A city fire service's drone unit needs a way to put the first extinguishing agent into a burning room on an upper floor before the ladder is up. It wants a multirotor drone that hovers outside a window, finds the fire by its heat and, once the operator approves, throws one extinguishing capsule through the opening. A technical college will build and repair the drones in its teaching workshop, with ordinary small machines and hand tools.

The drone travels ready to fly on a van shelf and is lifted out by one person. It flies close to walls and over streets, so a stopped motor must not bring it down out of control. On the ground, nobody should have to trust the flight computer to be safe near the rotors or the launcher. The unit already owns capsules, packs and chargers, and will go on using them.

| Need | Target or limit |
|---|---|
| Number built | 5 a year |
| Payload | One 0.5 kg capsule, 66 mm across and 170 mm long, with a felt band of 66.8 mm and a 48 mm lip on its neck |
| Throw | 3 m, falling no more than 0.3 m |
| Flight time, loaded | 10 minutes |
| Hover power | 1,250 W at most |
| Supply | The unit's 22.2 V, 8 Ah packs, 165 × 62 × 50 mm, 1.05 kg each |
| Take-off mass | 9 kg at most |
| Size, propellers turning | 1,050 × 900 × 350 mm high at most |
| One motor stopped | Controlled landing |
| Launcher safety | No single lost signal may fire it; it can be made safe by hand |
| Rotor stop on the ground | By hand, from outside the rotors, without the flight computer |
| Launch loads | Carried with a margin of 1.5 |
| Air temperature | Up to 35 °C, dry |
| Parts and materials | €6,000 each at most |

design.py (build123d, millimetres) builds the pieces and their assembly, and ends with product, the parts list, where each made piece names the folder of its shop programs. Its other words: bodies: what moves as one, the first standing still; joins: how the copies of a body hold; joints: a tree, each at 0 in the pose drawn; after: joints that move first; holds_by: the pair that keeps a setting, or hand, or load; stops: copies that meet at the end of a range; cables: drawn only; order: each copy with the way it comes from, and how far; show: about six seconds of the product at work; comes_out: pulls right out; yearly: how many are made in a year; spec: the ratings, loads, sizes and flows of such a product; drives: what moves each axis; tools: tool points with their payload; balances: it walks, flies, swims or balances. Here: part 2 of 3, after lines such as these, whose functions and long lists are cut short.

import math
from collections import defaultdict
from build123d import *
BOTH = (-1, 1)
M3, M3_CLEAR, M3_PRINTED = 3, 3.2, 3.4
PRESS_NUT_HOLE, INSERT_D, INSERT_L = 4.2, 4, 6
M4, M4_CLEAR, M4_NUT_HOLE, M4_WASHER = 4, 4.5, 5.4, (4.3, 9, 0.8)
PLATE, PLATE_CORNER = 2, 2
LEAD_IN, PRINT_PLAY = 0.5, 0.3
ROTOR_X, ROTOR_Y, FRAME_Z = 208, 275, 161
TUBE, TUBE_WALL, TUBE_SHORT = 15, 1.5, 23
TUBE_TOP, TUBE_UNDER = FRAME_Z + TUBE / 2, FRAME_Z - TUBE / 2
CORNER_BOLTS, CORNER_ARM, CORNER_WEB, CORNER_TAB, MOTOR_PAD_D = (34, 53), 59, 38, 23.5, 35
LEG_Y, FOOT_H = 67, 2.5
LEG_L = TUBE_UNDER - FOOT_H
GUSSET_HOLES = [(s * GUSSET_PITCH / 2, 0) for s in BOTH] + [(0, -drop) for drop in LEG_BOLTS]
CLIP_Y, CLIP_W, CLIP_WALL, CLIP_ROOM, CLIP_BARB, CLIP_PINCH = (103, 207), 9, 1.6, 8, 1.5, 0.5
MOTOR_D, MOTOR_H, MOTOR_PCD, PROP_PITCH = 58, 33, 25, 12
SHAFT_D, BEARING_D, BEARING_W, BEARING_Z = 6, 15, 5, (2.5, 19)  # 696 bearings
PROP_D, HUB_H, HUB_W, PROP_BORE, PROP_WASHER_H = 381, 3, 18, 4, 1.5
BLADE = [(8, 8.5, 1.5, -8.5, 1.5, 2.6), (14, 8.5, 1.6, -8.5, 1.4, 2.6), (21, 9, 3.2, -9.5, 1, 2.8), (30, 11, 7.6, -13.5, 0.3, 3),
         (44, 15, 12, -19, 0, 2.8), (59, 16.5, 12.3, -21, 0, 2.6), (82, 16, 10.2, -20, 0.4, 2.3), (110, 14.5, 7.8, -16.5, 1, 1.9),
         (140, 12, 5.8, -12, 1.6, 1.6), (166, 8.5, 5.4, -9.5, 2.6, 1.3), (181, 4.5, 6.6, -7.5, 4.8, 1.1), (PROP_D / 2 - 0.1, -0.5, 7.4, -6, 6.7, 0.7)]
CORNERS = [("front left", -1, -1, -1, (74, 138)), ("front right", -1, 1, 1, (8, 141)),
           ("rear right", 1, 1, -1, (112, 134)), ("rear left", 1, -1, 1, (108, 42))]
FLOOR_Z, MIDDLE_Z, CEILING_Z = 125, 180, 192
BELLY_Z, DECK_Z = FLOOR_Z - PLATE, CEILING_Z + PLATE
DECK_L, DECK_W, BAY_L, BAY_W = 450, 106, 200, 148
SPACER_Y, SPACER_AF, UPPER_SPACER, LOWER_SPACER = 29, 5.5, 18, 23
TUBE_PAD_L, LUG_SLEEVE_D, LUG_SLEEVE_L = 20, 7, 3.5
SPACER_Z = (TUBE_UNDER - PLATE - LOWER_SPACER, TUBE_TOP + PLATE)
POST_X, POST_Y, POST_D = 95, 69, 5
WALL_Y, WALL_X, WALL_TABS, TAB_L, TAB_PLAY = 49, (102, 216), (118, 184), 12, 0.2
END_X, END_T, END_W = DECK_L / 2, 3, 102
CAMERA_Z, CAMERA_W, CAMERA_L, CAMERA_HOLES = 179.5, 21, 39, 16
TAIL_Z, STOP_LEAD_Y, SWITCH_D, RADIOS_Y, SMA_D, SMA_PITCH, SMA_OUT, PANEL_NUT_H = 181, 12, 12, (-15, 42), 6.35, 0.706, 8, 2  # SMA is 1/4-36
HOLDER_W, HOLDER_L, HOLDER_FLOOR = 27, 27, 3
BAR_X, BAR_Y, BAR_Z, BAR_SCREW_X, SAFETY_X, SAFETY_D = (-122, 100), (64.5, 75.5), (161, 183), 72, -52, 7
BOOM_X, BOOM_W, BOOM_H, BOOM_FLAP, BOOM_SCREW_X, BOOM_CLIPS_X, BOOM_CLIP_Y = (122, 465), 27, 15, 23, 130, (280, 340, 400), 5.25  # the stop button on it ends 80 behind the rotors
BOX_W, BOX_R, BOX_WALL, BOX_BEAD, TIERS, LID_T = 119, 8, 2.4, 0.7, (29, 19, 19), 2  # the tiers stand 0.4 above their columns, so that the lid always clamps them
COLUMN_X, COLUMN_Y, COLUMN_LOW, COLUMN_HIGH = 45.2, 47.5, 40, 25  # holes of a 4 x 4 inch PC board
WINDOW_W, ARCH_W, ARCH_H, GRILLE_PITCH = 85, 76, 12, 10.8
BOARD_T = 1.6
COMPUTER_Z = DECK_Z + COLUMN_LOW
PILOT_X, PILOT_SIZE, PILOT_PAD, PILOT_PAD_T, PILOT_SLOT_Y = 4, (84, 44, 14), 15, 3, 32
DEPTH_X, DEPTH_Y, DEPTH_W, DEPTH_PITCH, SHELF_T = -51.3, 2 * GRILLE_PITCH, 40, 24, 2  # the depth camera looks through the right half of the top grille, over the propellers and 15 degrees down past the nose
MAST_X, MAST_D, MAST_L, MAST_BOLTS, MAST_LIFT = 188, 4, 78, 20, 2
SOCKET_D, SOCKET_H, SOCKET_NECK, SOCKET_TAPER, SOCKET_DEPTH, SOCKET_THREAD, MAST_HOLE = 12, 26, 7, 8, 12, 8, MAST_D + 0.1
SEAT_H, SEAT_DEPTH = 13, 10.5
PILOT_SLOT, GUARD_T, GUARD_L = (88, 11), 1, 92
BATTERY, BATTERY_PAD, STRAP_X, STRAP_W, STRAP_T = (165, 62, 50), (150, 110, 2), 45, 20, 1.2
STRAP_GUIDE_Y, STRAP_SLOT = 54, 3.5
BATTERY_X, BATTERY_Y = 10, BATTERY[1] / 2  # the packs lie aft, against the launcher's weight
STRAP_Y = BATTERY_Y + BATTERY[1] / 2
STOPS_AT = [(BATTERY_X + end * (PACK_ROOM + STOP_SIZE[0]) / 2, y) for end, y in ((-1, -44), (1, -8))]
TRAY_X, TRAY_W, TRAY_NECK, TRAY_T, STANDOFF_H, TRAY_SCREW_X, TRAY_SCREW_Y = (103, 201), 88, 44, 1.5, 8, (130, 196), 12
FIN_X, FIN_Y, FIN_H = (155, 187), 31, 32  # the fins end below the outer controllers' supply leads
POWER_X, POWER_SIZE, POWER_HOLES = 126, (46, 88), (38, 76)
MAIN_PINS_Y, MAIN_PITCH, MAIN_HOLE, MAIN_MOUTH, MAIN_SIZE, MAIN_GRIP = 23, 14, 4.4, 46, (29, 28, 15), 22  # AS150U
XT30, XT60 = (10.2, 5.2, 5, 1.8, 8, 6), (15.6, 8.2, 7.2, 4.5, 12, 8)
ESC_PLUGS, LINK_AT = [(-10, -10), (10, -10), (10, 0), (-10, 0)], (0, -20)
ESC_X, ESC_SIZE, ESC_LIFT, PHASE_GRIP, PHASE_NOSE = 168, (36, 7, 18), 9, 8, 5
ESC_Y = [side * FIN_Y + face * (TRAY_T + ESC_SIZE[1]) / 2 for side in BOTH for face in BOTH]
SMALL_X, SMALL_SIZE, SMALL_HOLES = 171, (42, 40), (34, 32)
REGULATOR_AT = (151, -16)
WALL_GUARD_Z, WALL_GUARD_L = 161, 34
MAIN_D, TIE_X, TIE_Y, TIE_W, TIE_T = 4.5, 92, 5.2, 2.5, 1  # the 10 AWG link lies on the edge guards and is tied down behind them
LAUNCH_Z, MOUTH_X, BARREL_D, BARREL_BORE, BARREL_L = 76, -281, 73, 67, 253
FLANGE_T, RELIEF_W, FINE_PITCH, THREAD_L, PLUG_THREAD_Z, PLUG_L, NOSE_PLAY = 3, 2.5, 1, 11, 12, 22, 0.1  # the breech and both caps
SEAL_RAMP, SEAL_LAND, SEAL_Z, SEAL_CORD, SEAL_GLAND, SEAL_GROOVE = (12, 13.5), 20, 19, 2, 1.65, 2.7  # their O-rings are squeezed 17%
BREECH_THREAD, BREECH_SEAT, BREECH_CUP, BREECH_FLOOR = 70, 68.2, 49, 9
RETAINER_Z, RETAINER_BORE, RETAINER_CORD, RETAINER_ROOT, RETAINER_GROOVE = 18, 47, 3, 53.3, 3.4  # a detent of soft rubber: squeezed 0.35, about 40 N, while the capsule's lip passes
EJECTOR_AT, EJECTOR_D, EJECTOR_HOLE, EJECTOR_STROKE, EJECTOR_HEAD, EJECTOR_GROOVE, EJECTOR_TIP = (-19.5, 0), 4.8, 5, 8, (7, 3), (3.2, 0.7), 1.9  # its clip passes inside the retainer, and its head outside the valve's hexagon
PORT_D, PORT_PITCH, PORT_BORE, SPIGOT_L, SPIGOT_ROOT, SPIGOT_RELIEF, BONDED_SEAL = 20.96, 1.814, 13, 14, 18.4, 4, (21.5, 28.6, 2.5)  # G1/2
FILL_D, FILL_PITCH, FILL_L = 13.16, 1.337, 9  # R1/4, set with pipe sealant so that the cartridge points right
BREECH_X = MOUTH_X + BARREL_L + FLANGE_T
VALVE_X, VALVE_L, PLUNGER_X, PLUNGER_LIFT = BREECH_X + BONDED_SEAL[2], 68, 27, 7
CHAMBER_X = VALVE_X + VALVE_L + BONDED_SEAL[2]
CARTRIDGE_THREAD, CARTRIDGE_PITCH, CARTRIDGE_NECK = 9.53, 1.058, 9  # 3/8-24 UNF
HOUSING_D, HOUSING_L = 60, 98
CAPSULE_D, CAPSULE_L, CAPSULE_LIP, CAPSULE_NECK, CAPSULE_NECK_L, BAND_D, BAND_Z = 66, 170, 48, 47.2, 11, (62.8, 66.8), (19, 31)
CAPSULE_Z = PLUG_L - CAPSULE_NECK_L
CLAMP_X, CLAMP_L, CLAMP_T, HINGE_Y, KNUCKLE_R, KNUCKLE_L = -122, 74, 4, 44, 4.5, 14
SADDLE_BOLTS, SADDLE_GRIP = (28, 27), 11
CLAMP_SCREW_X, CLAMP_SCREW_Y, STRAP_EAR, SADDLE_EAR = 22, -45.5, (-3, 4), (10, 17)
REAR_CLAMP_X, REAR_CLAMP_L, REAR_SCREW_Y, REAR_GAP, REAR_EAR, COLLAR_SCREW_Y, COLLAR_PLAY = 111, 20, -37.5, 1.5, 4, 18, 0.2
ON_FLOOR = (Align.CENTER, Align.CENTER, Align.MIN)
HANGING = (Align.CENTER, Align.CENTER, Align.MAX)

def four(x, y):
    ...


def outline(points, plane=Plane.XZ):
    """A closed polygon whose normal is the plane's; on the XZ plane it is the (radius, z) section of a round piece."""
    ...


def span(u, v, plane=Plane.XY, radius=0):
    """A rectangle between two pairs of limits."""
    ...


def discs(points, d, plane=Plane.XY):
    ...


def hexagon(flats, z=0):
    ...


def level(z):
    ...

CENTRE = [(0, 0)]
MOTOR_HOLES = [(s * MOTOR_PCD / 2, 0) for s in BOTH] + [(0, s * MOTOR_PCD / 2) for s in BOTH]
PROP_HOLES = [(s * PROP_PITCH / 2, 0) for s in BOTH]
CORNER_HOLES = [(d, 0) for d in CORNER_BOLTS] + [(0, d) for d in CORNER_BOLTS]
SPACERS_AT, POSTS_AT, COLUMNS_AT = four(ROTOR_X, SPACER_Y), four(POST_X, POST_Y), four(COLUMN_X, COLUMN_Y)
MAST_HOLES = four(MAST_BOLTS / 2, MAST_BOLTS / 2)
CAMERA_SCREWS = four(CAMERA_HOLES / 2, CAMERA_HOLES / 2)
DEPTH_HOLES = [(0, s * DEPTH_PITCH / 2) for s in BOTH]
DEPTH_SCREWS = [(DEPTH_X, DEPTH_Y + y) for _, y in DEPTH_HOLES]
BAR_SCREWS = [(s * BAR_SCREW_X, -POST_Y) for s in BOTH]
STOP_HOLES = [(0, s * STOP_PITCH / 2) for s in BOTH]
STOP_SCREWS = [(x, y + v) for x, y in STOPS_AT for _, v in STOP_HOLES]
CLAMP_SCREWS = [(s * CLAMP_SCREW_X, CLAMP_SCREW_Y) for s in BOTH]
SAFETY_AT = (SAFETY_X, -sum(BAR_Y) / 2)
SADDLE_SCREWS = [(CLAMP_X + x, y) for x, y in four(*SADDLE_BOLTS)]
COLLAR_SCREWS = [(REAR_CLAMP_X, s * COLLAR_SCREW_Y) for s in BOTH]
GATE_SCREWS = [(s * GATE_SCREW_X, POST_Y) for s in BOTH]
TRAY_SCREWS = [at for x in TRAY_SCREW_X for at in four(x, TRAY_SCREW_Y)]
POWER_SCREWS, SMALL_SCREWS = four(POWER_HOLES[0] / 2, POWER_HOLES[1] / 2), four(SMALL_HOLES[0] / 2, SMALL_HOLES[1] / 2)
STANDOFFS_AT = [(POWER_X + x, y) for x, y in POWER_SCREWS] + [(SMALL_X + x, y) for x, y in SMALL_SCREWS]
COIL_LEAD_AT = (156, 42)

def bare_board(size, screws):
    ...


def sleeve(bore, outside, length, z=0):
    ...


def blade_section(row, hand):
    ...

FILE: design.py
def propeller(hand):
    with BuildPart() as prop:
        blade = loft([blade_section(row, hand) for row in BLADE])
        add(blade, rotation=(0, 0, 180))
        with BuildSketch():
            RectangleRounded(26, HUB_W, 3)
            add(discs(PROP_HOLES, M3_CLEAR), mode=Mode.SUBTRACT)
            Circle(PROP_BORE / 2, mode=Mode.SUBTRACT)
        extrude(amount=HUB_H)
    return prop.part


def make_propeller_ccw():
    return propeller(1)


def make_propeller_cw():
    return propeller(-1)


def make_propeller_washer():
    with BuildPart() as washer:
        Cylinder(HUB_W / 2 + 0.5, PROP_WASHER_H, align=ON_FLOOR)
        chamfer(washer.edges().sort_by(Axis.Z)[-1], 0.4)
        extrude(discs(PROP_HOLES, M3_CLEAR), PROP_WASHER_H, mode=Mode.SUBTRACT)
        Hole(PROP_BORE / 2)
    return washer.part


# ---------------------------------------------------------------- bought: electronics
def module(length, width, height, radius=1.5):
    with BuildPart() as case:
        Box(length, width, height, align=ON_FLOOR)
        fillet(case.edges().filter_by(Axis.X), radius)
    return case.part


PLUG_GRIP = 0.02


def plug_key(length, width, plane, grip=0):
    """The section of a power plug's nose; two cut corners let it enter one way only."""
    u, v, cut = length / 2 + grip, width / 2 + grip, width / 3
    return outline([(-u, -v), (u - cut, -v), (u, cut - v), (u, v - cut), (u - cut, v), (-u, v)], plane)


PHASE_FACE, PHASE_KEY = Plane((ESC_SIZE[0] / 2, 0, ESC_SIZE[2] / 2), x_dir=(0, 0, 1), z_dir=(1, 0, 0)), (12, 4)  # MR30


def make_speed_controller():
    length, thick, height = ESC_SIZE
    with BuildPart() as esc:
        add(module(*ESC_SIZE, 1))
        with BuildSketch(Plane.XZ.offset(thick / 2)):
            with Locations((0, height / 2)), GridLocations(3, 0, 8, 1):
                Rectangle(1.5, 10)
        extrude(amount=-1.5, mode=Mode.SUBTRACT)
        extrude(plug_key(*PHASE_KEY, PHASE_FACE), -PHASE_NOSE - 0.5, mode=Mode.SUBTRACT)
    return esc.part


def make_phase_plug():
    with BuildPart() as plug:
        extrude(plug_key(13.4, 5.4, Plane.XY), PHASE_GRIP)
        extrude(plug_key(*PHASE_KEY, Plane.XY, PLUG_GRIP), -PHASE_NOSE)
    return plug.part


def upright_socket(size):
    length, width, _, _, height, grip = size
    with BuildPart() as socket:
        extrude(plug_key(length, width, Plane.XY), height)
        extrude(plug_key(length - 1.4, width - 1.4, level(height)), -grip, mode=Mode.SUBTRACT)
    return socket.part


def upright_plug(size):
    length, width, *_, grip = size
    with BuildPart() as plug:
        extrude(plug_key(length, width, Plane.XY), grip)
        extrude(plug_key(length - 1.4, width - 1.4, Plane.XY, PLUG_GRIP), 0.5 - grip)
    return plug.part


def make_battery():
    with BuildPart() as pack:
        add(module(*BATTERY, 3))
        extrude(span((BATTERY[0] / 2, BATTERY[0] / 2 + 9), (-22, -6), level(5), 1), 17)
        extrude(span((0, BATTERY[0] / 2 + 2), (-22, -6), level(5)), 17)
    return pack.part


def make_battery_strap():
    """Threaded once through the lower and the middle deck, where it stays. It opens and laps on the right, where the packs go in."""
    pack, under = PLATE + BATTERY_PAD[2] + BATTERY[2], MIDDLE_Z - BELLY_Z
    half = [(STRAP_Y, 0), (STRAP_Y, pack), (STRAP_GUIDE_Y, under - STRAP_T - 0.2), (STRAP_GUIDE_Y, under + PLATE)]
    inside = outline(half + [(-y, z) for y, z in half[::-1]], Plane.XY)
    with BuildPart() as strap:
        with BuildSketch(Plane.YZ):
            add(inside)
            offset(amount=STRAP_T)
            add(span((STRAP_Y, STRAP_Y + 2 * STRAP_T), (2 * PLATE, pack - PLATE)))
            add(inside, mode=Mode.SUBTRACT)
        extrude(amount=STRAP_W / 2, both=True)
    return strap.part


MAIN_FACE, MAIN_KEY = Plane((0, 0, MAIN_SIZE[2] / 2), x_dir=(1, 0, 0), z_dir=(0, -1, 0)), (MAIN_SIZE[0] - 3, MAIN_SIZE[2] - 3)


def make_battery_socket():
    width, length, height = MAIN_SIZE
    with BuildPart() as socket:
        extrude(span((-width / 2, width / 2), (-length, 0), radius=1), height)
        extrude(plug_key(*MAIN_KEY, MAIN_FACE), 13, mode=Mode.SUBTRACT)
    return socket.part


def make_battery_plug():
    width, _, height = MAIN_SIZE
    with BuildPart() as plug:
        extrude(span((-width / 2, width / 2), (0, MAIN_GRIP), radius=1), height)
        extrude(discs([(s * width / 2, MAIN_GRIP - y) for s in BOTH for y in (4, 8, 12)], 2), height, mode=Mode.SUBTRACT)
        extrude(plug_key(*MAIN_KEY, MAIN_FACE, PLUG_GRIP), 12.5)
    return plug.part


PILOT_SOCKETS = [8 * k for k in range(-4, 6)]


def make_autopilot():
    length, width, height = PILOT_SIZE
    with BuildPart() as pilot:
        extrude(span((-length / 2, length / 2), (1 - width / 2, width / 2 - 1), radius=3), height)
        chamfer(pilot.edges().group_by(Axis.Z)[-1], 1.5)
        with Locations(*[(x - PILOT_X, 0, height / 2) for x in PILOT_SOCKETS]):
            Box(6, width, 4)
    return pilot.part


USB_Y, AUDIO_Y, BUTTON_Y, HEADERS_Y, PORT_DROP = (17, -6), -27, -37, (29.5, 37.5), 3.5
FAN_SCREWS = [(-8.5, s * 25) for s in BOTH]


def make_computer():
    with BuildPart() as board:
        with BuildSketch():
            RectangleRounded(102, 102, 4)
            add(discs(COLUMNS_AT, M3_CLEAR), mode=Mode.SUBTRACT)
            add(discs(FAN_SCREWS, 2.2), mode=Mode.SUBTRACT)
        extrude(amount=BOARD_T)
        for x, y in (((-5, 27), (-28, 38)), ((-30, -12), (-28, 38))):  # memory and disk
            extrude(span(x, y), -5)
    return board.part


def make_computer_sockets():
    with BuildPart() as sockets:
        extrude(span((10, 15), (BUTTON_Y, HEADERS_Y[1])), -0.5)
        for y in HEADERS_Y:
            extrude(span((3, 15), (y - 3.5, y + 3.5)), -5)
            extrude(span((y - 2.7, y + 2.7), (-4.2, -1.2), Plane.YZ), 7, mode=Mode.SUBTRACT)
        extrude(span((3, 15), (BUTTON_Y - 3, BUTTON_Y + 3)), -6)
        extrude(discs([(BUTTON_Y, -3)], 3.5, Plane.YZ.offset(3)), -1.5)
        for y in USB_Y:
            extrude(span((0, 15), (y - 7.2, y + 7.2)), -2 * PORT_DROP)
            extrude(span((y - 6, y + 6), (-PORT_DROP - 2.25, -PORT_DROP + 2.25), Plane.YZ), 9, mode=Mode.SUBTRACT)  # USB type A
        extrude(span((0, 15), (AUDIO_Y - 3.5, AUDIO_Y + 3.5)), -2 * PORT_DROP)
        extrude(discs([(AUDIO_Y, -PORT_DROP)], 3.6, Plane.YZ), 10, mode=Mode.SUBTRACT)
    return sockets.part


def make_usb_plug():
    with BuildPart() as plug:
        extrude(span((-8, 8), (-3.1, 3.1), Plane.YZ, 2), -13)
        extrude(span((-6 - PLUG_GRIP, 6 + PLUG_GRIP), (-2.25 - PLUG_GRIP, 2.25 + PLUG_GRIP), Plane.YZ), 8.5)
    return plug.part


def make_computer_fan():
    with BuildPart() as cooler:
        extrude(span((-18, 18), (-18, 18)), 3)
        with BuildSketch(level(3)):
            Circle(31)
            add(span((0, 36), (0, 46)))
        extrude(amount=9)
        revolve(span((10, 21), (5, 12), Plane.XZ), Axis.Z, mode=Mode.SUBTRACT)
        extrude(discs(FAN_SCREWS, 5), 3)
        extrude(discs(FAN_SCREWS, 2), 6, mode=Mode.SUBTRACT)
        with Locations((18, 28, 7.5)), GridLocations(4, 0, 8, 1):
            Box(2.6, 36, 6, mode=Mode.SUBTRACT)
    return cooler.part


def make_depth_camera():
    with BuildPart() as camera:
        add(module(11, DEPTH_W, 14, 3))
        extrude(discs([(k * GRILLE_PITCH, 7) for k in (-1.5, -0.5, 1.5)], 6, Plane.YZ.offset(-5.5)), 1, mode=Mode.SUBTRACT)
        extrude(discs(DEPTH_HOLES, M3), 7, mode=Mode.SUBTRACT)
    return camera.part


CORE_L, LENS_THREAD, LENS_THREAD_L = 13, 12, 4  # M12 x 0.5 lens mount
USB_C, CAMERA_PLUG_L = (8.3, 2.5), 16  # USB type C


def make_camera_back():
    with BuildPart() as back:
        with BuildSketch():
            RectangleRounded(CAMERA_W, CAMERA_W, 1)
        extrude(amount=CAMERA_L - CORE_L)
        extrude(discs(CAMERA_SCREWS, 2.2), CAMERA_L, mode=Mode.SUBTRACT)
        with BuildSketch():
            SlotOverall(*USB_C)
        extrude(amount=7, mode=Mode.SUBTRACT)
    return back.part


def make_camera_plug():
    with BuildPart() as plug:
        extrude(span((-6, 6), (-3.2, 3.2), radius=2), -CAMERA_PLUG_L)
        with BuildSketch():
            SlotOverall(USB_C[0] + 2 * PLUG_GRIP, USB_C[1] + 2 * PLUG_GRIP)
        extrude(amount=6.5)
    return plug.part


def make_thermal_camera():
    with BuildPart() as core:
        with BuildSketch():
            RectangleRounded(CAMERA_W, CAMERA_W, 1.5)
        extrude(amount=CORE_L)
        extrude(discs(four(8.4, 8.4), 2.8, level(CORE_L)), 0.8)
        extrude(discs(four(8.4, 8.4), 1.3, level(CORE_L)), 0.8, mode=Mode.SUBTRACT)
        extrude(discs(CAMERA_SCREWS, 2), 5, mode=Mode.SUBTRACT)
        extrude(discs(CENTRE, LENS_THREAD, level(CORE_L)), -LENS_THREAD_L - 1, mode=Mode.SUBTRACT)
        with Locations(*[(s * CAMERA_W / 2, 0, CORE_L / 2) for s in BOTH]):
            Box(0.8, 15, 5, mode=Mode.SUBTRACT)
    return core.part


def make_camera_lens():
    with BuildPart() as lens:
        revolve(outline([(0, -LENS_THREAD_L), (LENS_THREAD / 2, -LENS_THREAD_L), (LENS_THREAD / 2, 0), (9.5, 0), (9.5, 2), (8, 2), (8, 5),
                         (10, 5.5), (10, 9), (9.3, 9.3), (9.3, 13.3), (8.6, 14), (6.5, 14), (3.8, 12), (0, 12.6)]), Axis.Z)
        with BuildSketch(level(5)):
            with PolarLocations(10, 24):
                Rectangle(0.8, 1)  # the focus ring's grip
        extrude(amount=5, mode=Mode.SUBTRACT)
    return lens.part


def make_satellite_receiver():
    with BuildPart() as puck:
        with BuildSketch(Plane.XZ):
            with BuildLine():
                Polyline((0, 13), (0, 0), (19, 0))
                ThreePointArc((19, 0), (25, 5.5), (20.5, 10.6))
                RadiusArc((20.5, 10.6), (0, 13), -89)
            make_face()
        revolve(axis=Axis.Z)
    return puck.part


RADIO_L, SMA_GRIP, SWITCH_BODY, SWITCH_TAGS = 28, 5, 14, 5


def radio(width, thick):
    """Hangs inside the tail by its SMA socket."""
    with BuildPart() as case:
        extrude(span((-thick / 2, thick / 2), (-width / 2, width / 2), level(-END_T), 1.5), -RADIO_L)
        extrude(discs(CENTRE, SMA_D, level(-END_T)), END_T + SMA_OUT)
    return case.part


def make_control_receiver():
    return radio(18, 7)


def make_telemetry_radio():
    return radio(20, 9)


def antenna(length):
    elbow = SMA_OUT + 10
    with BuildPart() as whip:
        revolve(outline([(SMA_D / 2, SMA_OUT - SMA_GRIP), (4.5, SMA_OUT - SMA_GRIP), (4.5, SMA_OUT + 3), (3, SMA_OUT + 3), (3, elbow), (0, elbow), (0, SMA_OUT), (SMA_D / 2, SMA_OUT)]), Axis.Z)
        extrude(discs([(0, elbow)], 8, Plane.XZ.offset(-4)), length)
        fillet(whip.edges().sort_by(Axis.Y)[0], 3)
    return whip.part


def make_control_antenna():
    return antenna(50)


def make_telemetry_antenna():
    return antenna(62)


def make_pilot_regulator():
    return module(28, 17, 8)


def make_computer_regulator():
    with BuildPart() as regulator:
        add(bare_board(SMALL_SIZE, SMALL_SCREWS))
        Box(17, SMALL_SIZE[1] - 2, 12, align=ON_FLOOR)
    return regulator.part


def make_service_plug():
    with BuildPart() as plug:
        add(module(14, 9, 5, 0.5))
        extrude(span((-4, 4), (-1.5, 1.5)), 6)
    return plug.part


def make_arming_switch():
    with BuildPart() as switch:
        revolve(outline([(0, -END_T), (SWITCH_D / 2, -END_T), (SWITCH_D / 2, 4), (5, 4), (5, 11), (4, 12), (0, 12)]), Axis.Z)
        extrude(span((-8, 8), (-7, 7), level(-END_T), 1), -SWITCH_BODY)
        for x, y in four(2, 3):
            extrude(span((x - 1, x + 1), (y - 0.3, y + 0.3), level(-END_T - SWITCH_BODY)), -SWITCH_TAGS)
    return switch.part


def panel_nut(d, flats):
    with BuildPart() as nut:
        extrude(hexagon(flats), PANEL_NUT_H)
        Hole(d / 2)
    return nut.part


def make_switch_nut():
    return panel_nut(SWITCH_D, 14)


def make_radio_nut():
    return panel_nut(SMA_D, 8)


def make_safety_socket():
    with BuildPart() as socket:
        revolve(outline([(2.5, -1), (4.5, -1), (4.5, 0), (SAFETY_D / 2, 0), (SAFETY_D / 2, 12), (0, 12), (0, 8), (2.5, 8)]), Axis.Z)
    return socket.part


def make_safety_plug():
    with BuildPart() as plug:
        revolve(outline([(0, -10), (3.5, -10), (5, -8.5), (5, -1), (4.5, 0), (2.5 + PLUG_GRIP, 0), (2.5 + PLUG_GRIP, 8), (2, 8.5), (0, 8.5)]), Axis.Z)
    return plug.part


def round_grommet(sheet):
    with BuildPart() as ring:
        revolve(outline([(2.6, -1.2), (5.5, -1.2), (5.5, 0), (4, 0), (4, sheet), (5.5, sheet), (5.5, sheet + 1.2), (2.6, sheet + 1.2)]), Axis.Z)
    return ring.part


def make_grommet():
    return round_grommet(PLATE)


def make_tail_grommet():
    return round_grommet(END_T)


def make_slot_grommet():
    length, width = PILOT_SLOT
    with BuildPart() as grommet:
        for grow, z, height in ((GUARD_T, -GUARD_T, GUARD_T), (0, 0, PLATE), (GUARD_T, PLATE, GUARD_T)):
            with BuildSketch(level(z)):
                SlotOverall(length + 2 * grow, width + 2 * grow)
                SlotOverall(length - 2 * GUARD_T, width - 2 * GUARD_T, mode=Mode.SUBTRACT)
            extrude(amount=height)
    return grommet.part


def cable_tie(inner, top):
    with BuildPart() as tie:
        with BuildSketch(Plane.YZ):
            add(span((-inner - TIE_T, inner + TIE_T), (-TIE_T, top + TIE_T), radius=TIE_T))
            add(span((-inner, inner), (0, top)), mode=Mode.SUBTRACT)
        extrude(amount=TIE_W / 2, both=True)
        with Locations(level(top + TIE_T / 2)), Locations((0, inner - 2.5)):
            Box(4.5, 4.5, 3.5, align=ON_FLOOR)
    return tie.part


def make_cable_tie():
    return cable_tie(TIE_Y - TIE_T / 2, PLATE + STRAP_T + MAIN_D)


def make_controller_tie():
    return cable_tie(TRAY_T / 2 + ESC_SIZE[1], ESC_SIZE[2])


def edge_channel(length):
    with BuildPart() as guard:
        with BuildSketch(Plane.XZ):
            add(span((-4, GUARD_T), (-GUARD_T, PLATE + GUARD_T), radius=LEAD_IN))
            add(span((-4, 0), (0, PLATE)), mode=Mode.SUBTRACT)
        extrude(amount=length / 2, both=True)
    return guard.part


def make_edge_guard():
    return edge_channel(GUARD_L)


def make_wall_guard():
    return edge_channel(WALL_GUARD_L)


LEAD_CLIP_Z = 1.8  # the middle of the leads that it holds


def make_lead_clip():
    with BuildPart() as clip:
        extrude(span((-5, 5), (-5, 5), radius=1), 1)
        extrude(outline([(-3, 1), (-2, 1), (-2, 2.6), (2, 2.6), (2.6, 1.8), (3.6, 2.6), (2.6, 3.6), (-3, 3.6)], Plane.YZ), 3, both=True)
    return clip.part


# ---------------------------------------------------------------- bought: gas parts and capsule
PLUNGER_D, PLUNGER_L, PLUNGER_SEAT, COIL_D, COIL_Z, PORT_L = 20, 18, 9, 28, (38, 70), 13
REGULATOR_AXIS, REGULATOR_MOUTH = 13.5, 34


def make_gas_valve():
    """A globe valve with its outlet at x = 0. The coil opens a pilot passage, and the gas itself lifts the piston off its seat."""
    riser = PLUNGER_X + 17
    with BuildPart() as valve:
        with BuildSketch(Plane.YZ):
            RegularPolygon(13.5, 6, major_radius=False, rotation=30)
        extrude(amount=VALVE_L)
        extrude(span((12, VALVE_L - 12), (-17, 17), level(-10), 8), COIL_Z[0] + 10)
        extrude(discs([(VALVE_L / 2, 0)], COIL_D), COIL_Z[1])
        for face, turn, way in ((0, PLUNGER_X, 1), (VALVE_L, riser, -1)):
            extrude(discs(CENTRE, PORT_D, Plane.YZ.offset(face)), way * PORT_L, mode=Mode.SUBTRACT)
            extrude(discs(CENTRE, PORT_BORE + 1, Plane.YZ.offset(face)), turn - face, mode=Mode.SUBTRACT)
            extrude(discs([(turn, 0)], PORT_BORE, level(PLUNGER_SEAT)), -PLUNGER_SEAT - 7.5, mode=Mode.SUBTRACT)
        extrude(span((14.5, VALVE_L - 14.5), (-14, 14), level(PLUNGER_SEAT), 8), 13, mode=Mode.SUBTRACT)
        extrude(discs([(PLUNGER_X, 0)], PLUNGER_D + 0.08, level(PLUNGER_SEAT)), PLUNGER_L + PLUNGER_LIFT, mode=Mode.SUBTRACT)
    return valve.part


def make_valve_plunger():
    with BuildPart() as plunger:
        Cylinder(PLUNGER_D / 2, PLUNGER_L, align=ON_FLOOR)
    return plunger.part


def make_gas_regulator():
    """Outlet along -z, the cartridge's piercing socket along +y, the shut-off knob along +x and the relief valve opposite."""
    mouth = Plane.XZ.offset(-REGULATOR_MOUTH)
    with BuildPart() as regulator:
        extrude(discs(CENTRE, FILL_D, level(-FILL_L)), FILL_L + REGULATOR_AXIS)
        extrude(discs([(0, REGULATOR_AXIS)], 16, mouth), REGULATOR_MOUTH + 8)
        extrude(discs([(0, REGULATOR_AXIS)], 24, mouth), REGULATOR_MOUTH - 8)
        extrude(discs([(20, REGULATOR_AXIS)], 18, Plane.YZ), 24)
        extrude(discs([(16, REGULATOR_AXIS)], 9, Plane.YZ), -20)
        extrude(discs([(0, REGULATOR_AXIS)], CARTRIDGE_THREAD, mouth), CARTRIDGE_NECK, mode=Mode.SUBTRACT)
        extrude(discs([(0, REGULATOR_AXIS)], 3, mouth), REGULATOR_MOUTH, mode=Mode.SUBTRACT)
        extrude(discs(CENTRE, 4, level(-FILL_L)), FILL_L + REGULATOR_AXIS + 2, mode=Mode.SUBTRACT)
    return regulator.part


def make_cartridge():
    neck = CARTRIDGE_THREAD / 2
    with BuildPart() as cartridge:
        revolve(outline([(0, 0), (neck, 0), (neck, 12), (11, 24), (11, 88), (0, 88)]), Axis.Z)
        fillet(cartridge.edges().sort_by(Axis.Z)[-1], 10)
    return cartridge.part


def make_capsule():
    """Its shoulder stops on the breech, and the lip on its neck snaps behind the retainer."""
    r, lip, neck = CAPSULE_D / 2, CAPSULE_LIP / 2, CAPSULE_NECK / 2
    with BuildPart() as capsule:
        revolve(outline([(0, 0), (lip - 1, 0), (lip, 3), (lip, 5.5), (neck, 6.5), (neck, CAPSULE_NECK_L), (r - 4, CAPSULE_NECK_L), (r, CAPSULE_NECK_L + 4),
                         (r, CAPSULE_L), (0, CAPSULE_L)]), Axis.Z)
        fillet(capsule.edges().sort_by(Axis.Z)[-1], 20)
        revolve(span((BAND_D[0] / 2, r), BAND_Z, Plane.XZ), Axis.Z, mode=Mode.SUBTRACT)
    return capsule.part


def make_capsule_band():
    return sleeve(*BAND_D, BAND_Z[1] - BAND_Z[0], BAND_Z[0])


def o_ring(bore, cord):
    with BuildPart() as ring:
        Torus((bore + cord) / 2, cord / 2)
    return ring.part


O_RINGS = {"Breech seal": (64, SEAL_CORD), "Cap seal": (50, SEAL_CORD)}


# ---------------------------------------------------------------- bought: fasteners
def make_foot():
    inside = TUBE - 2 * TUBE_WALL
    with BuildPart() as foot:
        Box(TUBE, TUBE, FOOT_H, align=HANGING)
        Box(inside - 1.4, inside - 1.4, 11, align=ON_FLOOR)
        chamfer(foot.edges().group_by(Axis.Z)[0] + foot.edges().group_by(Axis.Z)[-1], 0.7)
        with Locations(*[(0, 0, z) for z in (3, 6, 9)]):
            Box(inside + 2 * PLUG_GRIP, inside + 2 * PLUG_GRIP, 1)  # ribs as the leg folds them, 0.8 wider when free
        Box(inside - 4, inside - 4, 11, align=ON_FLOOR, mode=Mode.SUBTRACT)
    return foot.part


def cap_screw(length, d=M3, head=5.5, key=2.5):
    with BuildPart() as screw:
        revolve(outline([(0, -length), (0.38 * d, -length), (d / 2, 0.12 * d - length), (d / 2, 0), (head / 2, 0), (head / 2, 0.9 * d), (head / 2 - 0.1 * d, d), (0, d)]), Axis.Z)
        extrude(hexagon(key, d), -0.55 * d, mode=Mode.SUBTRACT)
    return screw.part


def button_screw(length):
    with BuildPart() as screw:
        with BuildSketch(Plane.XZ):
            with BuildLine():
                Polyline((1.25, 1.65), (0, 1.65), (0, -length), (1.15, -length), (M3 / 2, 0.35 - length), (M3 / 2, 0), (2.85, 0), (2.85, 0.25))
                RadiusArc((2.85, 0.25), (1.25, 1.65), -3.2)
            make_face()
        revolve(axis=Axis.Z)
        extrude(hexagon(2, 1.65), -1.1, mode=Mode.SUBTRACT)
    return screw.part


def make_clamp_screw():
    with BuildPart() as screw:
        revolve(outline([(0, -22), (0.3, -22), (1.45, -19.7), (1.45, 0), (2.75, 0), (2.75, 1.4), (1.8, 2.4), (0, 2.4)]), Axis.Z)
        with Locations(level(2.4)), PolarLocations(0, 2, angular_range=180):
            Box(2.8, 0.6, 2.4, mode=Mode.SUBTRACT)
    return screw.part


def press_nut(d, hole, outside, height):
    with BuildPart() as nut:
        revolve(outline([(d / 2, -0.9), (hole / 2, -0.9), (hole / 2, 0), (outside / 2, 0), (outside / 2, height), (d / 2, height)]), Axis.Z)
    return nut.part


def make_press_nut():
    return press_nut(M3, PRESS_NUT_HOLE, 6.3, 1.5)


def make_saddle_nut():
    return press_nut(M4, M4_NUT_HOLE, 7.9, 2)


def make_gate_screw():
    with BuildPart() as screw:
        revolve(outline([(0, -8), (1.15, -8), (M3 / 2, -7.65), (M3 / 2, 0), (6, 0), (6, 2.2), (5.7, 2.5), (0, 2.5)]), Axis.Z)
    return screw.part


def make_lock_nut():
    with BuildPart() as nut:
        extrude(hexagon(5.5), 2.4)
        Cylinder(2.5, 4, align=ON_FLOOR)
        Hole(M3 / 2)
    return nut.part


def make_insert():
    return sleeve(M3, INSERT_D, INSERT_L, -INSERT_L)


def make_mast_spacer():
    return sleeve(M3_CLEAR, 6, MAST_LIFT)


ROD_L, STUD_L, TAPPED_L, STUD_TAPPED_L = 34, 7, 8.5, 7


def make_tie_rod():
    with BuildPart() as rod:
        Cylinder(M3 / 2, ROD_L, align=HANGING)
        chamfer(rod.edges().filter_by(GeomType.CIRCLE), 0.35)
    return rod.part


def spacer(length, stud=False, round_d=None):
    """An M3 spacer, tapped at the top, and tapped or with a stud below."""
    with BuildPart() as pillar:
        extrude(discs(CENTRE, round_d) if round_d else hexagon(SPACER_AF), length)
        extrude(discs(CENTRE, M3, level(length)), -(STUD_TAPPED_L if stud else TAPPED_L), mode=Mode.SUBTRACT)
        if stud:
            extrude(discs(CENTRE, M3), -STUD_L)
        else:
            extrude(discs(CENTRE, M3), TAPPED_L, mode=Mode.SUBTRACT)
    return pillar.part


SPACERS = {"Corner spacer": (TUBE,), "Upper spacer": (UPPER_SPACER,), "Lower spacer": (LOWER_SPACER,), "Bay post": (MIDDLE_Z - FLOOR_Z, False, POST_D),
           "Bay spacer": (CEILING_Z - MIDDLE_Z - PLATE, True), "Computer spacer": (COLUMN_LOW,), "Lid spacer": (COLUMN_HIGH, True)}

# ---------------------------------------------------------------- places, joins and order of assembly
PLACES, WHERE = defaultdict(list), {}
joins, bodies, joints, drives = [], {"airframe": []}, [], []
UP, DOWN, FLIP = (0, 0, 1), (0, 0, -1), Rot(180, 0, 0)


def place(piece, at, **joined):
    """Adds a copy and gives its name; joined names a kind of join and the copy that it is made to."""
    PLACES[piece].append(at)
    name = f"{piece}-{len(PLACES[piece])}"
    WHERE[name] = at
    joins.extend([name, other, kind] for kind, other in joined.items())
    return name


def pattern(piece, frame, points, z=0, turn=Rot(), **joined):
    return [place(piece, frame * Pos(x, y, z) * turn, **joined) for x, y in points]


def facing(origin, x_dir, z_dir):
    return Plane(origin, x_dir=x_dir, z_dir=z_dir).location


def numbers(vector):
    return [round(v, 3) for v in vector]


def put(names, way=1, travel=40):
    """A step of the order. way is a direction, or +1 or -1 for along or against the first copy's own z axis."""
    names = [names] if isinstance(names, str) else names
    if way in BOTH:
        way = Plane(WHERE[names[0]]).z_dir * way
    return {"put": names, "from": numbers(way), "travel": travel}


def group(name, steps, way, travel=80):
    return [{"group": name, "steps": steps}, put("@" + name, way, travel)]


def rotor_drive(name, corner, up, hand, blade_angle):
    """A motor on its plate, with its propeller. Gives the steps for the motor, and those for the propeller."""
    x, y, _ = corner.position
    way_up = Rot() if up > 0 else FLIP
    leads_angle = math.degrees(math.atan2(y / ROTOR_Y, -x / ROTOR_X))
    foot = Pos(x, y, FRAME_Z) * Rot(0, 0, leads_angle) * way_up * Rot(0, 0, -45) * Pos(0, 0, TUBE / 2 + PLATE)
    bell = Pos(x, y, FRAME_Z) * Rot(0, 0, blade_angle) * way_up * Pos(0, 0, TUBE / 2 + PLATE)
    plate = place("Upper motor plate", corner * Pos(0, 0, TUBE / 2)) if up > 0 else place("Lower motor plate", corner * Pos(0, 0, -TUBE / 2 - PLATE))
    steps = [put(plate)]
    if up < 0:
        steps.append(put(pattern("Press nut", WHERE[plate], CORNER_HOLES, 0, FLIP, press=plate)))
    fixed = [place(piece, foot) for piece in ("Motor base", "Motor stator", "Motor winding")]
    fixed += [place("Bearing outer", foot * Pos(0, 0, z)) for z in BEARING_Z]
    turning = [place(piece, bell) for piece in ("Motor magnets", "Motor ring", "Motor cap", "Motor shaft")]
    turning += [place("Bearing inner", bell * Pos(0, 0, z)) for z in BEARING_Z]
    turning += [place("Shaft washer", bell * Pos(0, 0, BEARING_Z[0] - 0.5)), place("Shaft clip", bell * Pos(0, 0, BEARING_Z[0] - 1.2))]
    steps += [put(fixed + turning), put(pattern("Motor screw", foot, MOTOR_HOLES, -PLATE, FLIP))]

    hub = bell * Pos(0, 0, MOTOR_H) * (Pos() if up > 0 else Pos(0, 0, HUB_H) * FLIP)
    prop = place("Propeller CCW" if hand > 0 else "Propeller CW", hub)
    washer = place("Propeller washer", bell * Pos(0, 0, MOTOR_H + HUB_H))
    screws = pattern("Propeller screw", WHERE[washer], PROP_HOLES, PROP_WASHER_H)
    bodies[name] = turning + [prop, washer] + screws
    joints.append({"name": name, "type": "hinge", "on": "airframe", "moves": name, "at": numbers(foot.position), "axis": [0, 0, hand]})
    drives.append({"joint": name, "by": [fixed[1], turning[0]], "rated": 0.4, "peak": 0.6, "speed": 7500 * 6, "brake": False})
    return group(name + " motor", steps, (0, 0, up)), [put(prop, (0, 0, up), 20), put(washer, travel=20), put(screws, travel=20)]


def leg_steps(x, y, outward):
    """A leg between its two gussets, under the tube at x, y."""
    across = Vector(UP).cross(Vector(outward))
    face = facing((x, y, FRAME_Z), across, outward)
    leg = place("Leg", facing((x, y, FOOT_H + LEG_L / 2), UP, across))
    foot = place("Foot", Pos(x, y, FOOT_H), press=leg)
    inner = place("Inner gusset", face * Pos(0, 0, -TUBE / 2 - PLATE))
    nuts = pattern("Press nut", WHERE[inner], GUSSET_HOLES, 0, FLIP, press=inner)
    return [*group(inner + " with nuts", [put(inner), put(nuts)], -Vector(outward), 20), put(leg, DOWN), put(place("Outer gusset", face * Pos(0, 0, TUBE / 2))),
            put(pattern("Frame bolt", face, GUSSET_HOLES, TUBE / 2 + PLATE)), put(foot, DOWN, 20)]

def frame_steps():
    """The ladder frame with its motors and legs; the propellers' steps come separately, as they go on last."""
    order = [put([place("Cross tube", Pos(s * ROTOR_X, 0, FRAME_Z) * Rot(0, 0, 90)) for s in BOTH]
                 + [place("Side rail", Pos(0, s * ROTOR_Y, FRAME_Z)) for s in BOTH], UP)]
    props = []
    for name, end, side, hand, angles in CORNERS:
        corner = Pos(end * ROTOR_X, side * ROTOR_Y, FRAME_Z) * Rot(0, 0, math.degrees(math.atan2(-side, -end)) - 45)
        upper, upper_prop = rotor_drive(name + " upper rotor", corner, 1, hand, angles[0])
        lower, lower_prop = rotor_drive(name + " lower rotor", corner, -1, -hand, angles[1])
        tab = corner * Pos(-CORNER_TAB, -CORNER_TAB)
        order += [*lower, put(place("Corner spacer", tab * Pos(0, 0, -TUBE / 2))), *upper, put(pattern("Frame bolt", corner, CORNER_HOLES, TUBE / 2 + PLATE))]
        order += [put(place("Post screw", tab * turn * Pos(0, 0, TUBE / 2 + PLATE))) for turn in (Rot(), FLIP)]
        props += upper_prop + lower_prop
    for x, y in four(ROTOR_X, LEG_Y):
        order += leg_steps(x, y, (x / ROTOR_X, 0, 0))
    for side in BOTH:
        order += leg_steps(0, side * ROTOR_Y, (0, side, 0))
    return order, props


def lug_sleeves(plate, end):
    return [put(pattern("Lug sleeve", Pos(), [(end * ROTOR_X, s * SPACER_Y) for s in BOTH], z, press=plate), way, 10) for z, way in ((FLOOR_Z, DOWN), (CEILING_Z - LUG_SLEEVE_L, UP))]


def end_steps():
    """The deck spacers on the cross tubes, the nose with its camera, and the tail with the radios."""
    order = [put(pattern("Tube pad", Pos(), SPACERS_AT, z), way) for z, way in ((TUBE_UNDER - PLATE, DOWN), (TUBE_TOP, UP))]
    order += [put(pattern("Lower spacer", Pos(), SPACERS_AT, SPACER_Z[0]), DOWN), put(pattern("Tie rod", Pos(), SPACERS_AT, FRAME_Z + ROD_L / 2)),
              put(pattern("Upper spacer", Pos(), SPACERS_AT, SPACER_Z[1]))]
    nose = place("Nose", facing((-END_X, 0, FLOOR_Z), (0, 1, 0), (1, 0, 0)))
    eye = facing((-END_X, 0, CAMERA_Z), (0, -1, 0), (-1, 0, 0))
    camera = [place(piece, eye * Pos(0, 0, HOLDER_FLOOR + z)) for piece, z in (("Camera back", 0), ("Thermal camera", CAMERA_L - CORE_L), ("Camera lens", CAMERA_L))]
    order += group("nose", [put(nose), *lug_sleeves(nose, -1), put(place("Camera holder", eye)), put(camera), put(pattern("Camera screw", eye, CAMERA_SCREWS, -END_T, FLIP)),
                            put(place("Camera plug", WHERE[camera[0]], press=camera[0]), -1)], (-1, 0, 0))
    tail = place("Tail", facing((END_X, 0, FLOOR_Z), (0, -1, 0), (-1, 0, 0)))
    steps = [put(tail), *lug_sleeves(tail, 1), put(place("Tail grommet", facing((END_X - END_T, STOP_LEAD_Y, TAIL_Z), (0, 1, 0), (1, 0, 0))))]
    for piece, nut, y in (("Control receiver", "Radio nut", RADIOS_Y[0]), ("Telemetry radio", "Radio nut", RADIOS_Y[1])):
        at = facing((END_X, y, TAIL_Z), (0, 1, 0), (1, 0, 0))
        steps += [put(place(piece, at), -1), put(place(nut, at))]
    steps.append(put([place("Control antenna", WHERE["Control receiver-1"]), place("Telemetry antenna", WHERE["Telemetry radio-1"])]))
    return order + group("tail", steps, (1, 0, 0))


BOARDS_Z, ESC_Z = FLOOR_Z + STANDOFF_H, FLOOR_Z + ESC_LIFT + ESC_SIZE[2] / 2
FRONT_CLAMP, REAR_CLAMP = Pos(CLAMP_X, 0, LAUNCH_Z), Pos(REAR_CLAMP_X, 0, LAUNCH_Z)
FORWARD, AFT = facing((BREECH_X, 0, LAUNCH_Z), UP, (-1, 0, 0)), facing((CHAMBER_X, 0, LAUNCH_Z), UP, (1, 0, 0))
COIL_CLIPS_X, SAFETY_CLIP = (132, 70), (10, -68)


def tray_steps(end):
    """A tray with its standoffs, and a speed controller on each face of each fin, on thermal tape and tied."""
    tray = place("Tray", Pos(0, 0, FLOOR_Z) * Rot(0, 0, 90 - 90 * end))
    steps = [put(tray), put(pattern("Standoff", WHERE[tray], STANDOFFS_AT, press=tray), DOWN)]
    for y, turn in zip(ESC_Y, (Rot(), FLIP) * 2):
        middle = Rot(0, 0, 90 - 90 * end) * Pos(ESC_X, y, ESC_Z) * turn
        steps.append(put(place("Speed controller", middle * Pos(0, 0, -ESC_SIZE[2] / 2), glue=tray), UP))
    steps.append({"put": pattern("Controller tie", WHERE[tray], [(ESC_X, s * FIN_Y) for s in BOTH], ESC_LIFT, tie=tray), "in_place": "tied"})
    return group(tray + " with controllers", steps, UP)


def lower_deck_steps():
    """The lower deck is fitted out on the bench and screwed under the frame; then the motors are plugged into their controllers."""
    deck = place("Lower deck", Pos(0, 0, BELLY_Z))
    steps = [put(deck), put(pattern("Press nut", Pos(), TRAY_SCREWS, BELLY_Z, FLIP, press=deck)), put(pattern("Saddle nut", Pos(), SADDLE_SCREWS, FLOOR_Z, press=deck)),
             put(place("Grommet", Pos(*COIL_LEAD_AT, BELLY_Z))), put(pattern("Lead clip", Pos(), [(x, COIL_LEAD_AT[1]) for x in COIL_CLIPS_X], BELLY_Z, FLIP, glue=deck)),
             *tray_steps(-1), *tray_steps(1), put(pattern("Tray screw", Pos(), TRAY_SCREWS, FLOOR_Z + TRAY_T))]
    steps += [put(place("Front saddle", FRONT_CLAMP), DOWN), put(pattern("Saddle washer", Pos(), SADDLE_SCREWS, BELLY_Z - SADDLE_GRIP, FLIP)),
              put(pattern("Saddle bolt", Pos(), SADDLE_SCREWS, BELLY_Z - SADDLE_GRIP - M4_WASHER[2], FLIP))]
    collar = place("Rear collar", REAR_CLAMP)
    steps += [*group("Rear collar", [put(collar), put(pattern("Insert", Pos(), COLLAR_SCREWS, BELLY_Z, press=collar))], DOWN), put(pattern("Saddle screw", Pos(), COLLAR_SCREWS, FLOOR_Z + TRAY_T))]
    for end, small in ((-1, "Computer regulator"), (1, "Valve board")):
        board = place("Power board", Pos(end * POWER_X, 0, BOARDS_Z))
        top = WHERE[board] * Pos(0, 0, BOARD_T)
        sockets = [place("Battery socket", top * Pos(0, MAIN_MOUTH), solder=board), place("Link socket", top * Pos(*LINK_AT), solder=board),
                   *pattern("Supply socket", top, ESC_PLUGS, solder=board)]
        other = place(small, Pos(end * SMALL_X, 0, BOARDS_Z))
        steps += [*group(board + " with sockets", [put(board), put(sockets)], UP), put(other),
                  put(pattern("Short screw", WHERE[board], POWER_SCREWS, BOARD_T) + pattern("Short screw", WHERE[other], SMALL_SCREWS, BOARD_T)),
                  put([place("Supply plug", WHERE[socket] * Pos(0, 0, XT30[4]), press=socket) for socket in sockets[2:]], travel=15)]
    steps += [put(place("Battery pad", Pos(BATTERY_X, 0, FLOOR_Z), glue=deck)), put(pattern("Bay post", Pos(), POSTS_AT, FLOOR_Z)), put(pattern("Short screw", Pos(), POSTS_AT, BELLY_Z, FLIP))]
    order = [*group("lower deck", steps, DOWN, 100), put(pattern("Long screw", Pos(), SPACERS_AT, BELLY_Z, FLIP))]
    for k, at in enumerate(PLACES["Speed controller"], 1):
        plug, out = place("Phase plug", at * PHASE_FACE.location, press=f"Speed controller-{k}"), Plane(at).x_dir
        order.append({"put": [plug], "path": [numbers(out * (PHASE_NOSE + 0.5)), [0, 0, 17], numbers(out * -6), [0, 0, 50]]})
    return order


def wall_steps():
    """The four walls, the battery stops, the middle deck with the side bar, the straps and the link, and the clips over the motor leads."""
    order = []
    for end, side in four(1, 1):
        wall = place("Left wall" if side < 0 else "Right wall", facing((0, side * WALL_Y, FLOOR_Z), (end, 0, 0), (0, -end, 0)))
        order.append({"put": [wall], "path": [[0, 0, PLATE + 0.3], [-end * 28, 0, 0], [0, 0, 80]]})
        if side > 0:
            guard = facing((end * WALL_X[0], WALL_Y - PLATE / 2, WALL_GUARD_Z), (-end, 0, 0), (0, 1, 0))
            order.append(put(place("Wall guard", guard, glue=wall), (-end, 0, 0), 10))
    for stop in pattern("Battery stop", Pos(), STOPS_AT, FLOOR_Z):
        order += group(stop + " with inserts", [put(stop), put(pattern("Insert", WHERE[stop], STOP_HOLES, 0, FLIP, press=stop))], UP)
    order.append(put(pattern("Short screw", Pos(), STOP_SCREWS, BELLY_Z, FLIP)))
    bar = place("Side bar", Pos(0, 0, BAR_Z[0]))
    order += group("middle deck", [put(bar), put(pattern("Insert", Pos(), BAR_SCREWS, MIDDLE_Z, press=bar)), put(place("Safety socket", Pos(*SAFETY_AT, BAR_Z[0]), glue=bar), DOWN),
                                   put(place("Middle deck", Pos(0, 0, MIDDLE_Z))), put(pattern("Short screw", Pos(), BAR_SCREWS, MIDDLE_Z + PLATE))], UP)
    order += [put(place("Edge guard", Rot(0, 0, 90 - 90 * s) * Pos(BAY_L / 2, 0, MIDDLE_Z), glue="Middle deck-1"), (s, 0, 0), 10) for s in BOTH]
    order.append({"put": [place("Battery strap", Pos(s * STRAP_X, 0, BELLY_Z)) for s in BOTH], "in_place": "threaded"})
    order.append(put([place("Link plug", WHERE[socket] * Pos(0, 0, XT60[4]), press=socket) for socket in ("Link socket-1", "Link socket-2")]))
    order.append({"put": pattern("Cable tie", Pos(), [(s * TIE_X, 0) for s in BOTH], MIDDLE_Z, tie="Middle deck-1"), "in_place": "tied"})
    order.append(put(pattern("Bay spacer", Pos(), POSTS_AT, MIDDLE_Z + PLATE)))
    for end, tube in ((-1, "Cross tube-1"), (1, "Cross tube-2")):
        order.append(put([place("Cable clip", facing((end * ROTOR_X, s * y, FRAME_Z), (end, 0, 0), (0, 1, 0)), snap=tube) for s in BOTH for y in CLIP_Y], (end, 0, 0), 25))
    return order


PILOT_Z, PORT_X, SERVICE_AT = DECK_Z + PILOT_PAD_T, -54, (-102, 46)
SOCKET_Z = DECK_Z + MAST_LIFT + PLATE
MAST_Z = SOCKET_Z + SOCKET_H - SOCKET_DEPTH
RECEIVER_Z = MAST_Z + MAST_L - SEAT_DEPTH + SEAT_H


def top_deck_steps():
    """The top deck goes on with the mast and the bare autopilot, whose sockets are then free on both sides. The computer box is built over it once its leads are plugged in."""
    deck = place("Top deck", Pos(0, 0, CEILING_Z))
    mast_at = Pos(MAST_X, 0)
    steps = [put(deck), put(pattern("Press nut", mast_at, MAST_HOLES, CEILING_Z, FLIP, press=deck)),
             put(pattern("Press nut", Pos(), [(BOOM_SCREW_X, SPACER_Y)], CEILING_Z, FLIP, press=deck)),
             put(place("Pilot regulator", Pos(*REGULATOR_AT, CEILING_Z) * FLIP, glue=deck))]
    steps.append(put(pattern("Slot grommet", Pos(), [(0, s * PILOT_SLOT_Y) for s in BOTH], CEILING_Z)))
    pads = pattern("Damping pad", Pos(PILOT_X, 0), four(32, 12), DECK_Z, glue=deck)
    pilot = place("Autopilot", Pos(PILOT_X, 0, PILOT_Z))
    joins.extend([pilot, pad, "glue"] for pad in pads)
    steps += [put(pads), put(pilot), put(place("Service plug", Pos(*SERVICE_AT, DECK_Z), glue=deck)),
              put(pattern("Computer spacer", Pos(), COLUMNS_AT, DECK_Z)), put(pattern("Short screw", Pos(), COLUMNS_AT, CEILING_Z, FLIP))]
    foot, socket = place("Mast foot", Pos(MAST_X, 0, SOCKET_Z - PLATE)), place("Mast socket", Pos(MAST_X, 0, SOCKET_Z))
    mast = place("Mast", Pos(MAST_X, 0, MAST_Z), glue=socket)
    seat = place("Receiver seat", Pos(MAST_X, 0, RECEIVER_Z - SEAT_H), glue=mast)
    steps += [put(pattern("Mast spacer", mast_at, MAST_HOLES, DECK_Z)), *group("mast foot", [put(foot), put(socket), put(place("Short screw", WHERE[foot] * FLIP))], UP),
              put(pattern("Post screw", mast_at, MAST_HOLES, SOCKET_Z)), put(mast), put(seat), put(place("Satellite receiver", Pos(MAST_X, 0, RECEIVER_Z), glue=seat))]
    return [*group("top deck", steps, UP), put(pattern("Deck screw", Pos(), SPACERS_AT[:3], DECK_Z) + pattern("Post screw", Pos(), POSTS_AT, DECK_Z))]


def boom_steps():
    """The stop switch on its boom, which is held by the top deck's fourth corner screw and by a screw further forward."""
    boom = place("Stop boom", Pos(0, SPACER_Y, DECK_Z))
    clips = pattern("Lead clip", WHERE[boom], [(x, s * BOOM_CLIP_Y) for x in BOOM_CLIPS_X for s in BOTH], 0, FLIP, glue=boom)
    switch_at = facing((BOOM_X[1] - TRAY_T + END_T, SPACER_Y, TAIL_Z), (0, 1, 0), (1, 0, 0))
    steps = [put(boom), put(clips), put(place("Arming switch", switch_at), -1), put(place("Switch nut", switch_at * Pos(0, 0, TRAY_T - END_T)))]
    return [*group("stop boom", steps, UP, 40),
            put([place("Long screw", Pos(*SPACERS_AT[3], DECK_Z + TRAY_T)), place("Tray screw", Pos(BOOM_SCREW_X, SPACER_Y, DECK_Z + TRAY_T))])]


def box_steps():
    """The tiers, the computer and the depth camera all go on, and come off, from above."""
    lid_z = DECK_Z + sum(TIERS)
    upper_z = lid_z - TIERS[2]
    computer = [put([place("Computer", Pos(0, 0, COMPUTER_Z)), place("Computer sockets", Pos(PORT_X, 0, COMPUTER_Z), solder="Computer-1")]),
                put(place("Computer fan", Pos(0, 0, COMPUTER_Z + BOARD_T))), put(pattern("Fan screw", Pos(), FAN_SCREWS, COMPUTER_Z, FLIP))]
    upper = [put(place("Upper tier", Pos(0, 0, upper_z))), put(place("Depth camera", Pos(DEPTH_X, DEPTH_Y, upper_z + SHELF_T))), put(pattern("Short screw", Pos(), DEPTH_SCREWS, upper_z, FLIP))]
    return [put(place("Lower tier", Pos(0, 0, DECK_Z)), travel=60), put(place("Middle tier", Pos(0, 0, DECK_Z + TIERS[0]))), *group("computer", computer, UP),
            put(pattern("Lid spacer", Pos(), COLUMNS_AT, COMPUTER_Z + BOARD_T)), *group("upper tier", upper, UP),
            put(place("Box lid", Pos(0, 0, lid_z))), put(pattern("Short screw", Pos(), COLUMNS_AT, lid_z + LID_T)),
            put(place("USB plug", Pos(PORT_X, USB_Y[0], COMPUTER_Z - PORT_DROP), press="Computer sockets-1"), (-1, 0, 0))]


def launcher_steps():
    """The launcher is screwed together and proof-tested on the bench. It slides aft into the collar, nose low, is turned until the coil points right, and is lifted onto the saddle's ribs and strapped."""
    barrel, housing = place("Barrel", FORWARD * Pos(0, 0, FLANGE_T)), place("Gas housing", AFT * Pos(0, 0, FLANGE_T))
    valve_at, back = facing((VALVE_X, 0, LAUNCH_Z), (1, 0, 0), (0, 1, 0)), AFT * Pos(0, 0, HOUSING_L + 2 * FLANGE_T)
    valve = [place("Gas valve", valve_at), place("Valve plunger", valve_at * Pos(PLUNGER_X, 0, PLUNGER_SEAT))]
    ports = [place("Port seal", at * FLIP) for at in (FORWARD, AFT)]
    front, rear = (group(cap, [put(place(cap, at)), put(place("Cap seal", at * Pos(0, 0, SEAL_Z)))], (1, 0, 0)) for cap, at in (("Front cap", AFT), ("Rear cap", back * FLIP)))
    steps = [put(place("Breech", FORWARD)), put(place("Ejector", FORWARD * Pos(*EJECTOR_AT)), -1),
             {"put": [place("Ejector clip", FORWARD * Pos(*EJECTOR_AT, BREECH_FLOOR) * Rot(0, 0, 180), snap="Ejector-1")], "path": [[0, 0, 12], [-30, 0, 0]]},
             put(place("Breech seal", FORWARD * Pos(0, 0, SEAL_Z))), put(place("Capsule retainer", FORWARD * Pos(0, 0, RETAINER_Z))), put(barrel),
             put(ports[0]), put(valve, (1, 0, 0)), put(ports[1], -1), *front, put(housing), *rear]
    dip = 1.2
    order = [{"group": "launcher", "steps": steps},
             {"put": ["@launcher"], "turn": {"at": numbers(REAR_CLAMP.position), "axis": [0, -1, 0], "angle": dip}, "path": [numbers(Vector(-60, 0, 0).rotate(Axis.Y, -dip)), [0, 0, -80]]}]
    joins.extend([[barrel, "Front saddle-1", "clamp"], [housing, "Rear collar-1", "clamp"]])
    strap = place("Front strap", FRONT_CLAMP, clamp=barrel)
    hinges = [FRONT_CLAMP * facing((0, HINGE_Y, 0), UP, (s, 0, 0)) for s in BOTH]
    inserts = [put(place("Insert", at * Pos(0, 0, CLAMP_L / 2 - KNUCKLE_L), press=strap)) for at in hinges]
    order += group("front strap", [put(strap), *inserts], DOWN, 50)
    order += [put(place("Hinge screw", at * Pos(0, 0, CLAMP_L / 2)), travel=25) for at in hinges] + [put(place("Gas regulator", back * Rot(0, 0, 180)), travel=15)]
    order += [put(pattern("Clamp screw", FRONT_CLAMP, CLAMP_SCREWS, STRAP_EAR[0], FLIP)), put(place("Lock nut", REAR_CLAMP * Pos(0, REAR_SCREW_Y, REAR_GAP + REAR_EAR) * Rot(0, 0, 90)), (0, -1, 0)),
              put(place("Collar screw", REAR_CLAMP * Pos(0, REAR_SCREW_Y, -REAR_GAP - REAR_EAR) * FLIP))]
    return order


def battery_steps():
    """The packs slide in from the right between the posts and up to their stops, the straps are closed behind them, and the gate is snapped on and locked."""
    packs = [place("Battery", Pos(BATTERY_X, s * BATTERY_Y, FLOOR_Z + BATTERY_PAD[2]) * Rot(0, 0, 90 - 90 * s)) for s in BOTH]
    joins.extend([strap, pack, "tie"] for strap in ("Battery strap-1", "Battery strap-2") for pack in packs)
    gate = place("Battery gate", Pos(0, POST_Y, FLOOR_Z))
    joins.extend([gate, post, "snap"] for post in ("Bay post-2", "Bay post-4"))
    ways = [[[0, 40, 0]] * (s < 0) + [[-4.5 * s - BATTERY_X, 0, 0], [0, 150, 0]] for s in BOTH]
    return [*({"put": [pack], "path": way} for pack, way in zip(packs, ways)),
            *group("gate", [put(gate), put(pattern("Insert", Pos(), GATE_SCREWS, FLOOR_Z, FLIP, press=gate))], (0, 1, 0), 40), put(pattern("Gate screw", Pos(), GATE_SCREWS, BELLY_Z, FLIP), travel=15)]


def arming_steps():
    """Before each flight, with the boom's switch at stop: the capsule, the gas and the supply. With the safety plug still out, the switch is released, which powers the valve board for its check.
    Then the switch goes to stop again and the safety plug goes in. The switch is released last, from behind."""
    plugs = [place("Battery plug", WHERE[socket], press=socket) for socket in ("Battery socket-1", "Battery socket-2")]
    cartridge = WHERE["Gas regulator-1"] * facing((0, REGULATOR_MOUTH - CARTRIDGE_NECK, REGULATOR_AXIS), (1, 0, 0), (0, 1, 0))
    return [put([place(piece, FORWARD * Pos(0, 0, CAPSULE_Z)) for piece in ("Capsule", "Capsule band")], travel=BARREL_L + 10), put(place("Cartridge", cartridge)), put(plugs, (0, 1, 0), 25),
            {"put": [place("Safety plug", Pos(*SAFETY_AT, BAR_Z[0] - 1), press="Safety socket-1")], "path": [[0, 0, -12], [0, -40, 0]]}]


order, propeller_steps = frame_steps()
order += end_steps() + lower_deck_steps() + wall_steps() + top_deck_steps() + boom_steps() + box_steps() + launcher_steps() + battery_steps() + propeller_steps + arming_steps()
ROTORS = [joint["name"] for joint in joints]

# ---------------------------------------------------------------- harness
RED, DARK, ORANGE, YELLOW, GREEN = "#c8281e rubber", "black rubber", "#d9701e rubber", "#d8b41e rubber", "#2a9a48 rubber"
PHASE_D, SUPPLY_D, SIGNAL_D, PLAIT_PITCH = 2.6, 1.5, 1.8, 46  # 16 AWG, 22 AWG, and a sleeved lead of several cores
PLAIT_SLACK = {(-1, -1): (1, 0), (-1, 1): (-5, -8), (1, -1): (7, 4), (1, 1): (-3, -7)}  # how far the upper and the lower plait bow between their clips
LOFT_Z = (MIDDLE_Z + PLATE + CEILING_Z) / 2
HIGH_Z = LOFT_Z - 11.5
PADS_Z, PILOT_SOCKET_Z = BOARDS_Z + BOARD_T, PILOT_Z + PILOT_SIZE[2] / 2
ESC_TOP = ESC_Z + ESC_SIZE[2] / 2


def lead(d, finish, *stations):
    """A cable through stations (x, y, z) or (x, y, z, heading); without a heading it runs smoothly from neighbour to neighbour."""
    points, through = [Vector(s[:3]) for s in stations], []
    for k, (station, at) in enumerate(zip(stations, points)):
        chords = [b - a for a, b in zip(points[max(k - 1, 0):k + 1], points[max(k, 1):k + 2])]
        heading = Vector(station[3]) if len(station) > 3 else sum((c / c.length ** 2 for c in chords), Vector())
        through.append(["airframe", numbers(at), numbers(heading.normalized())])
    return {"d": d, "finish": finish, "through": through}
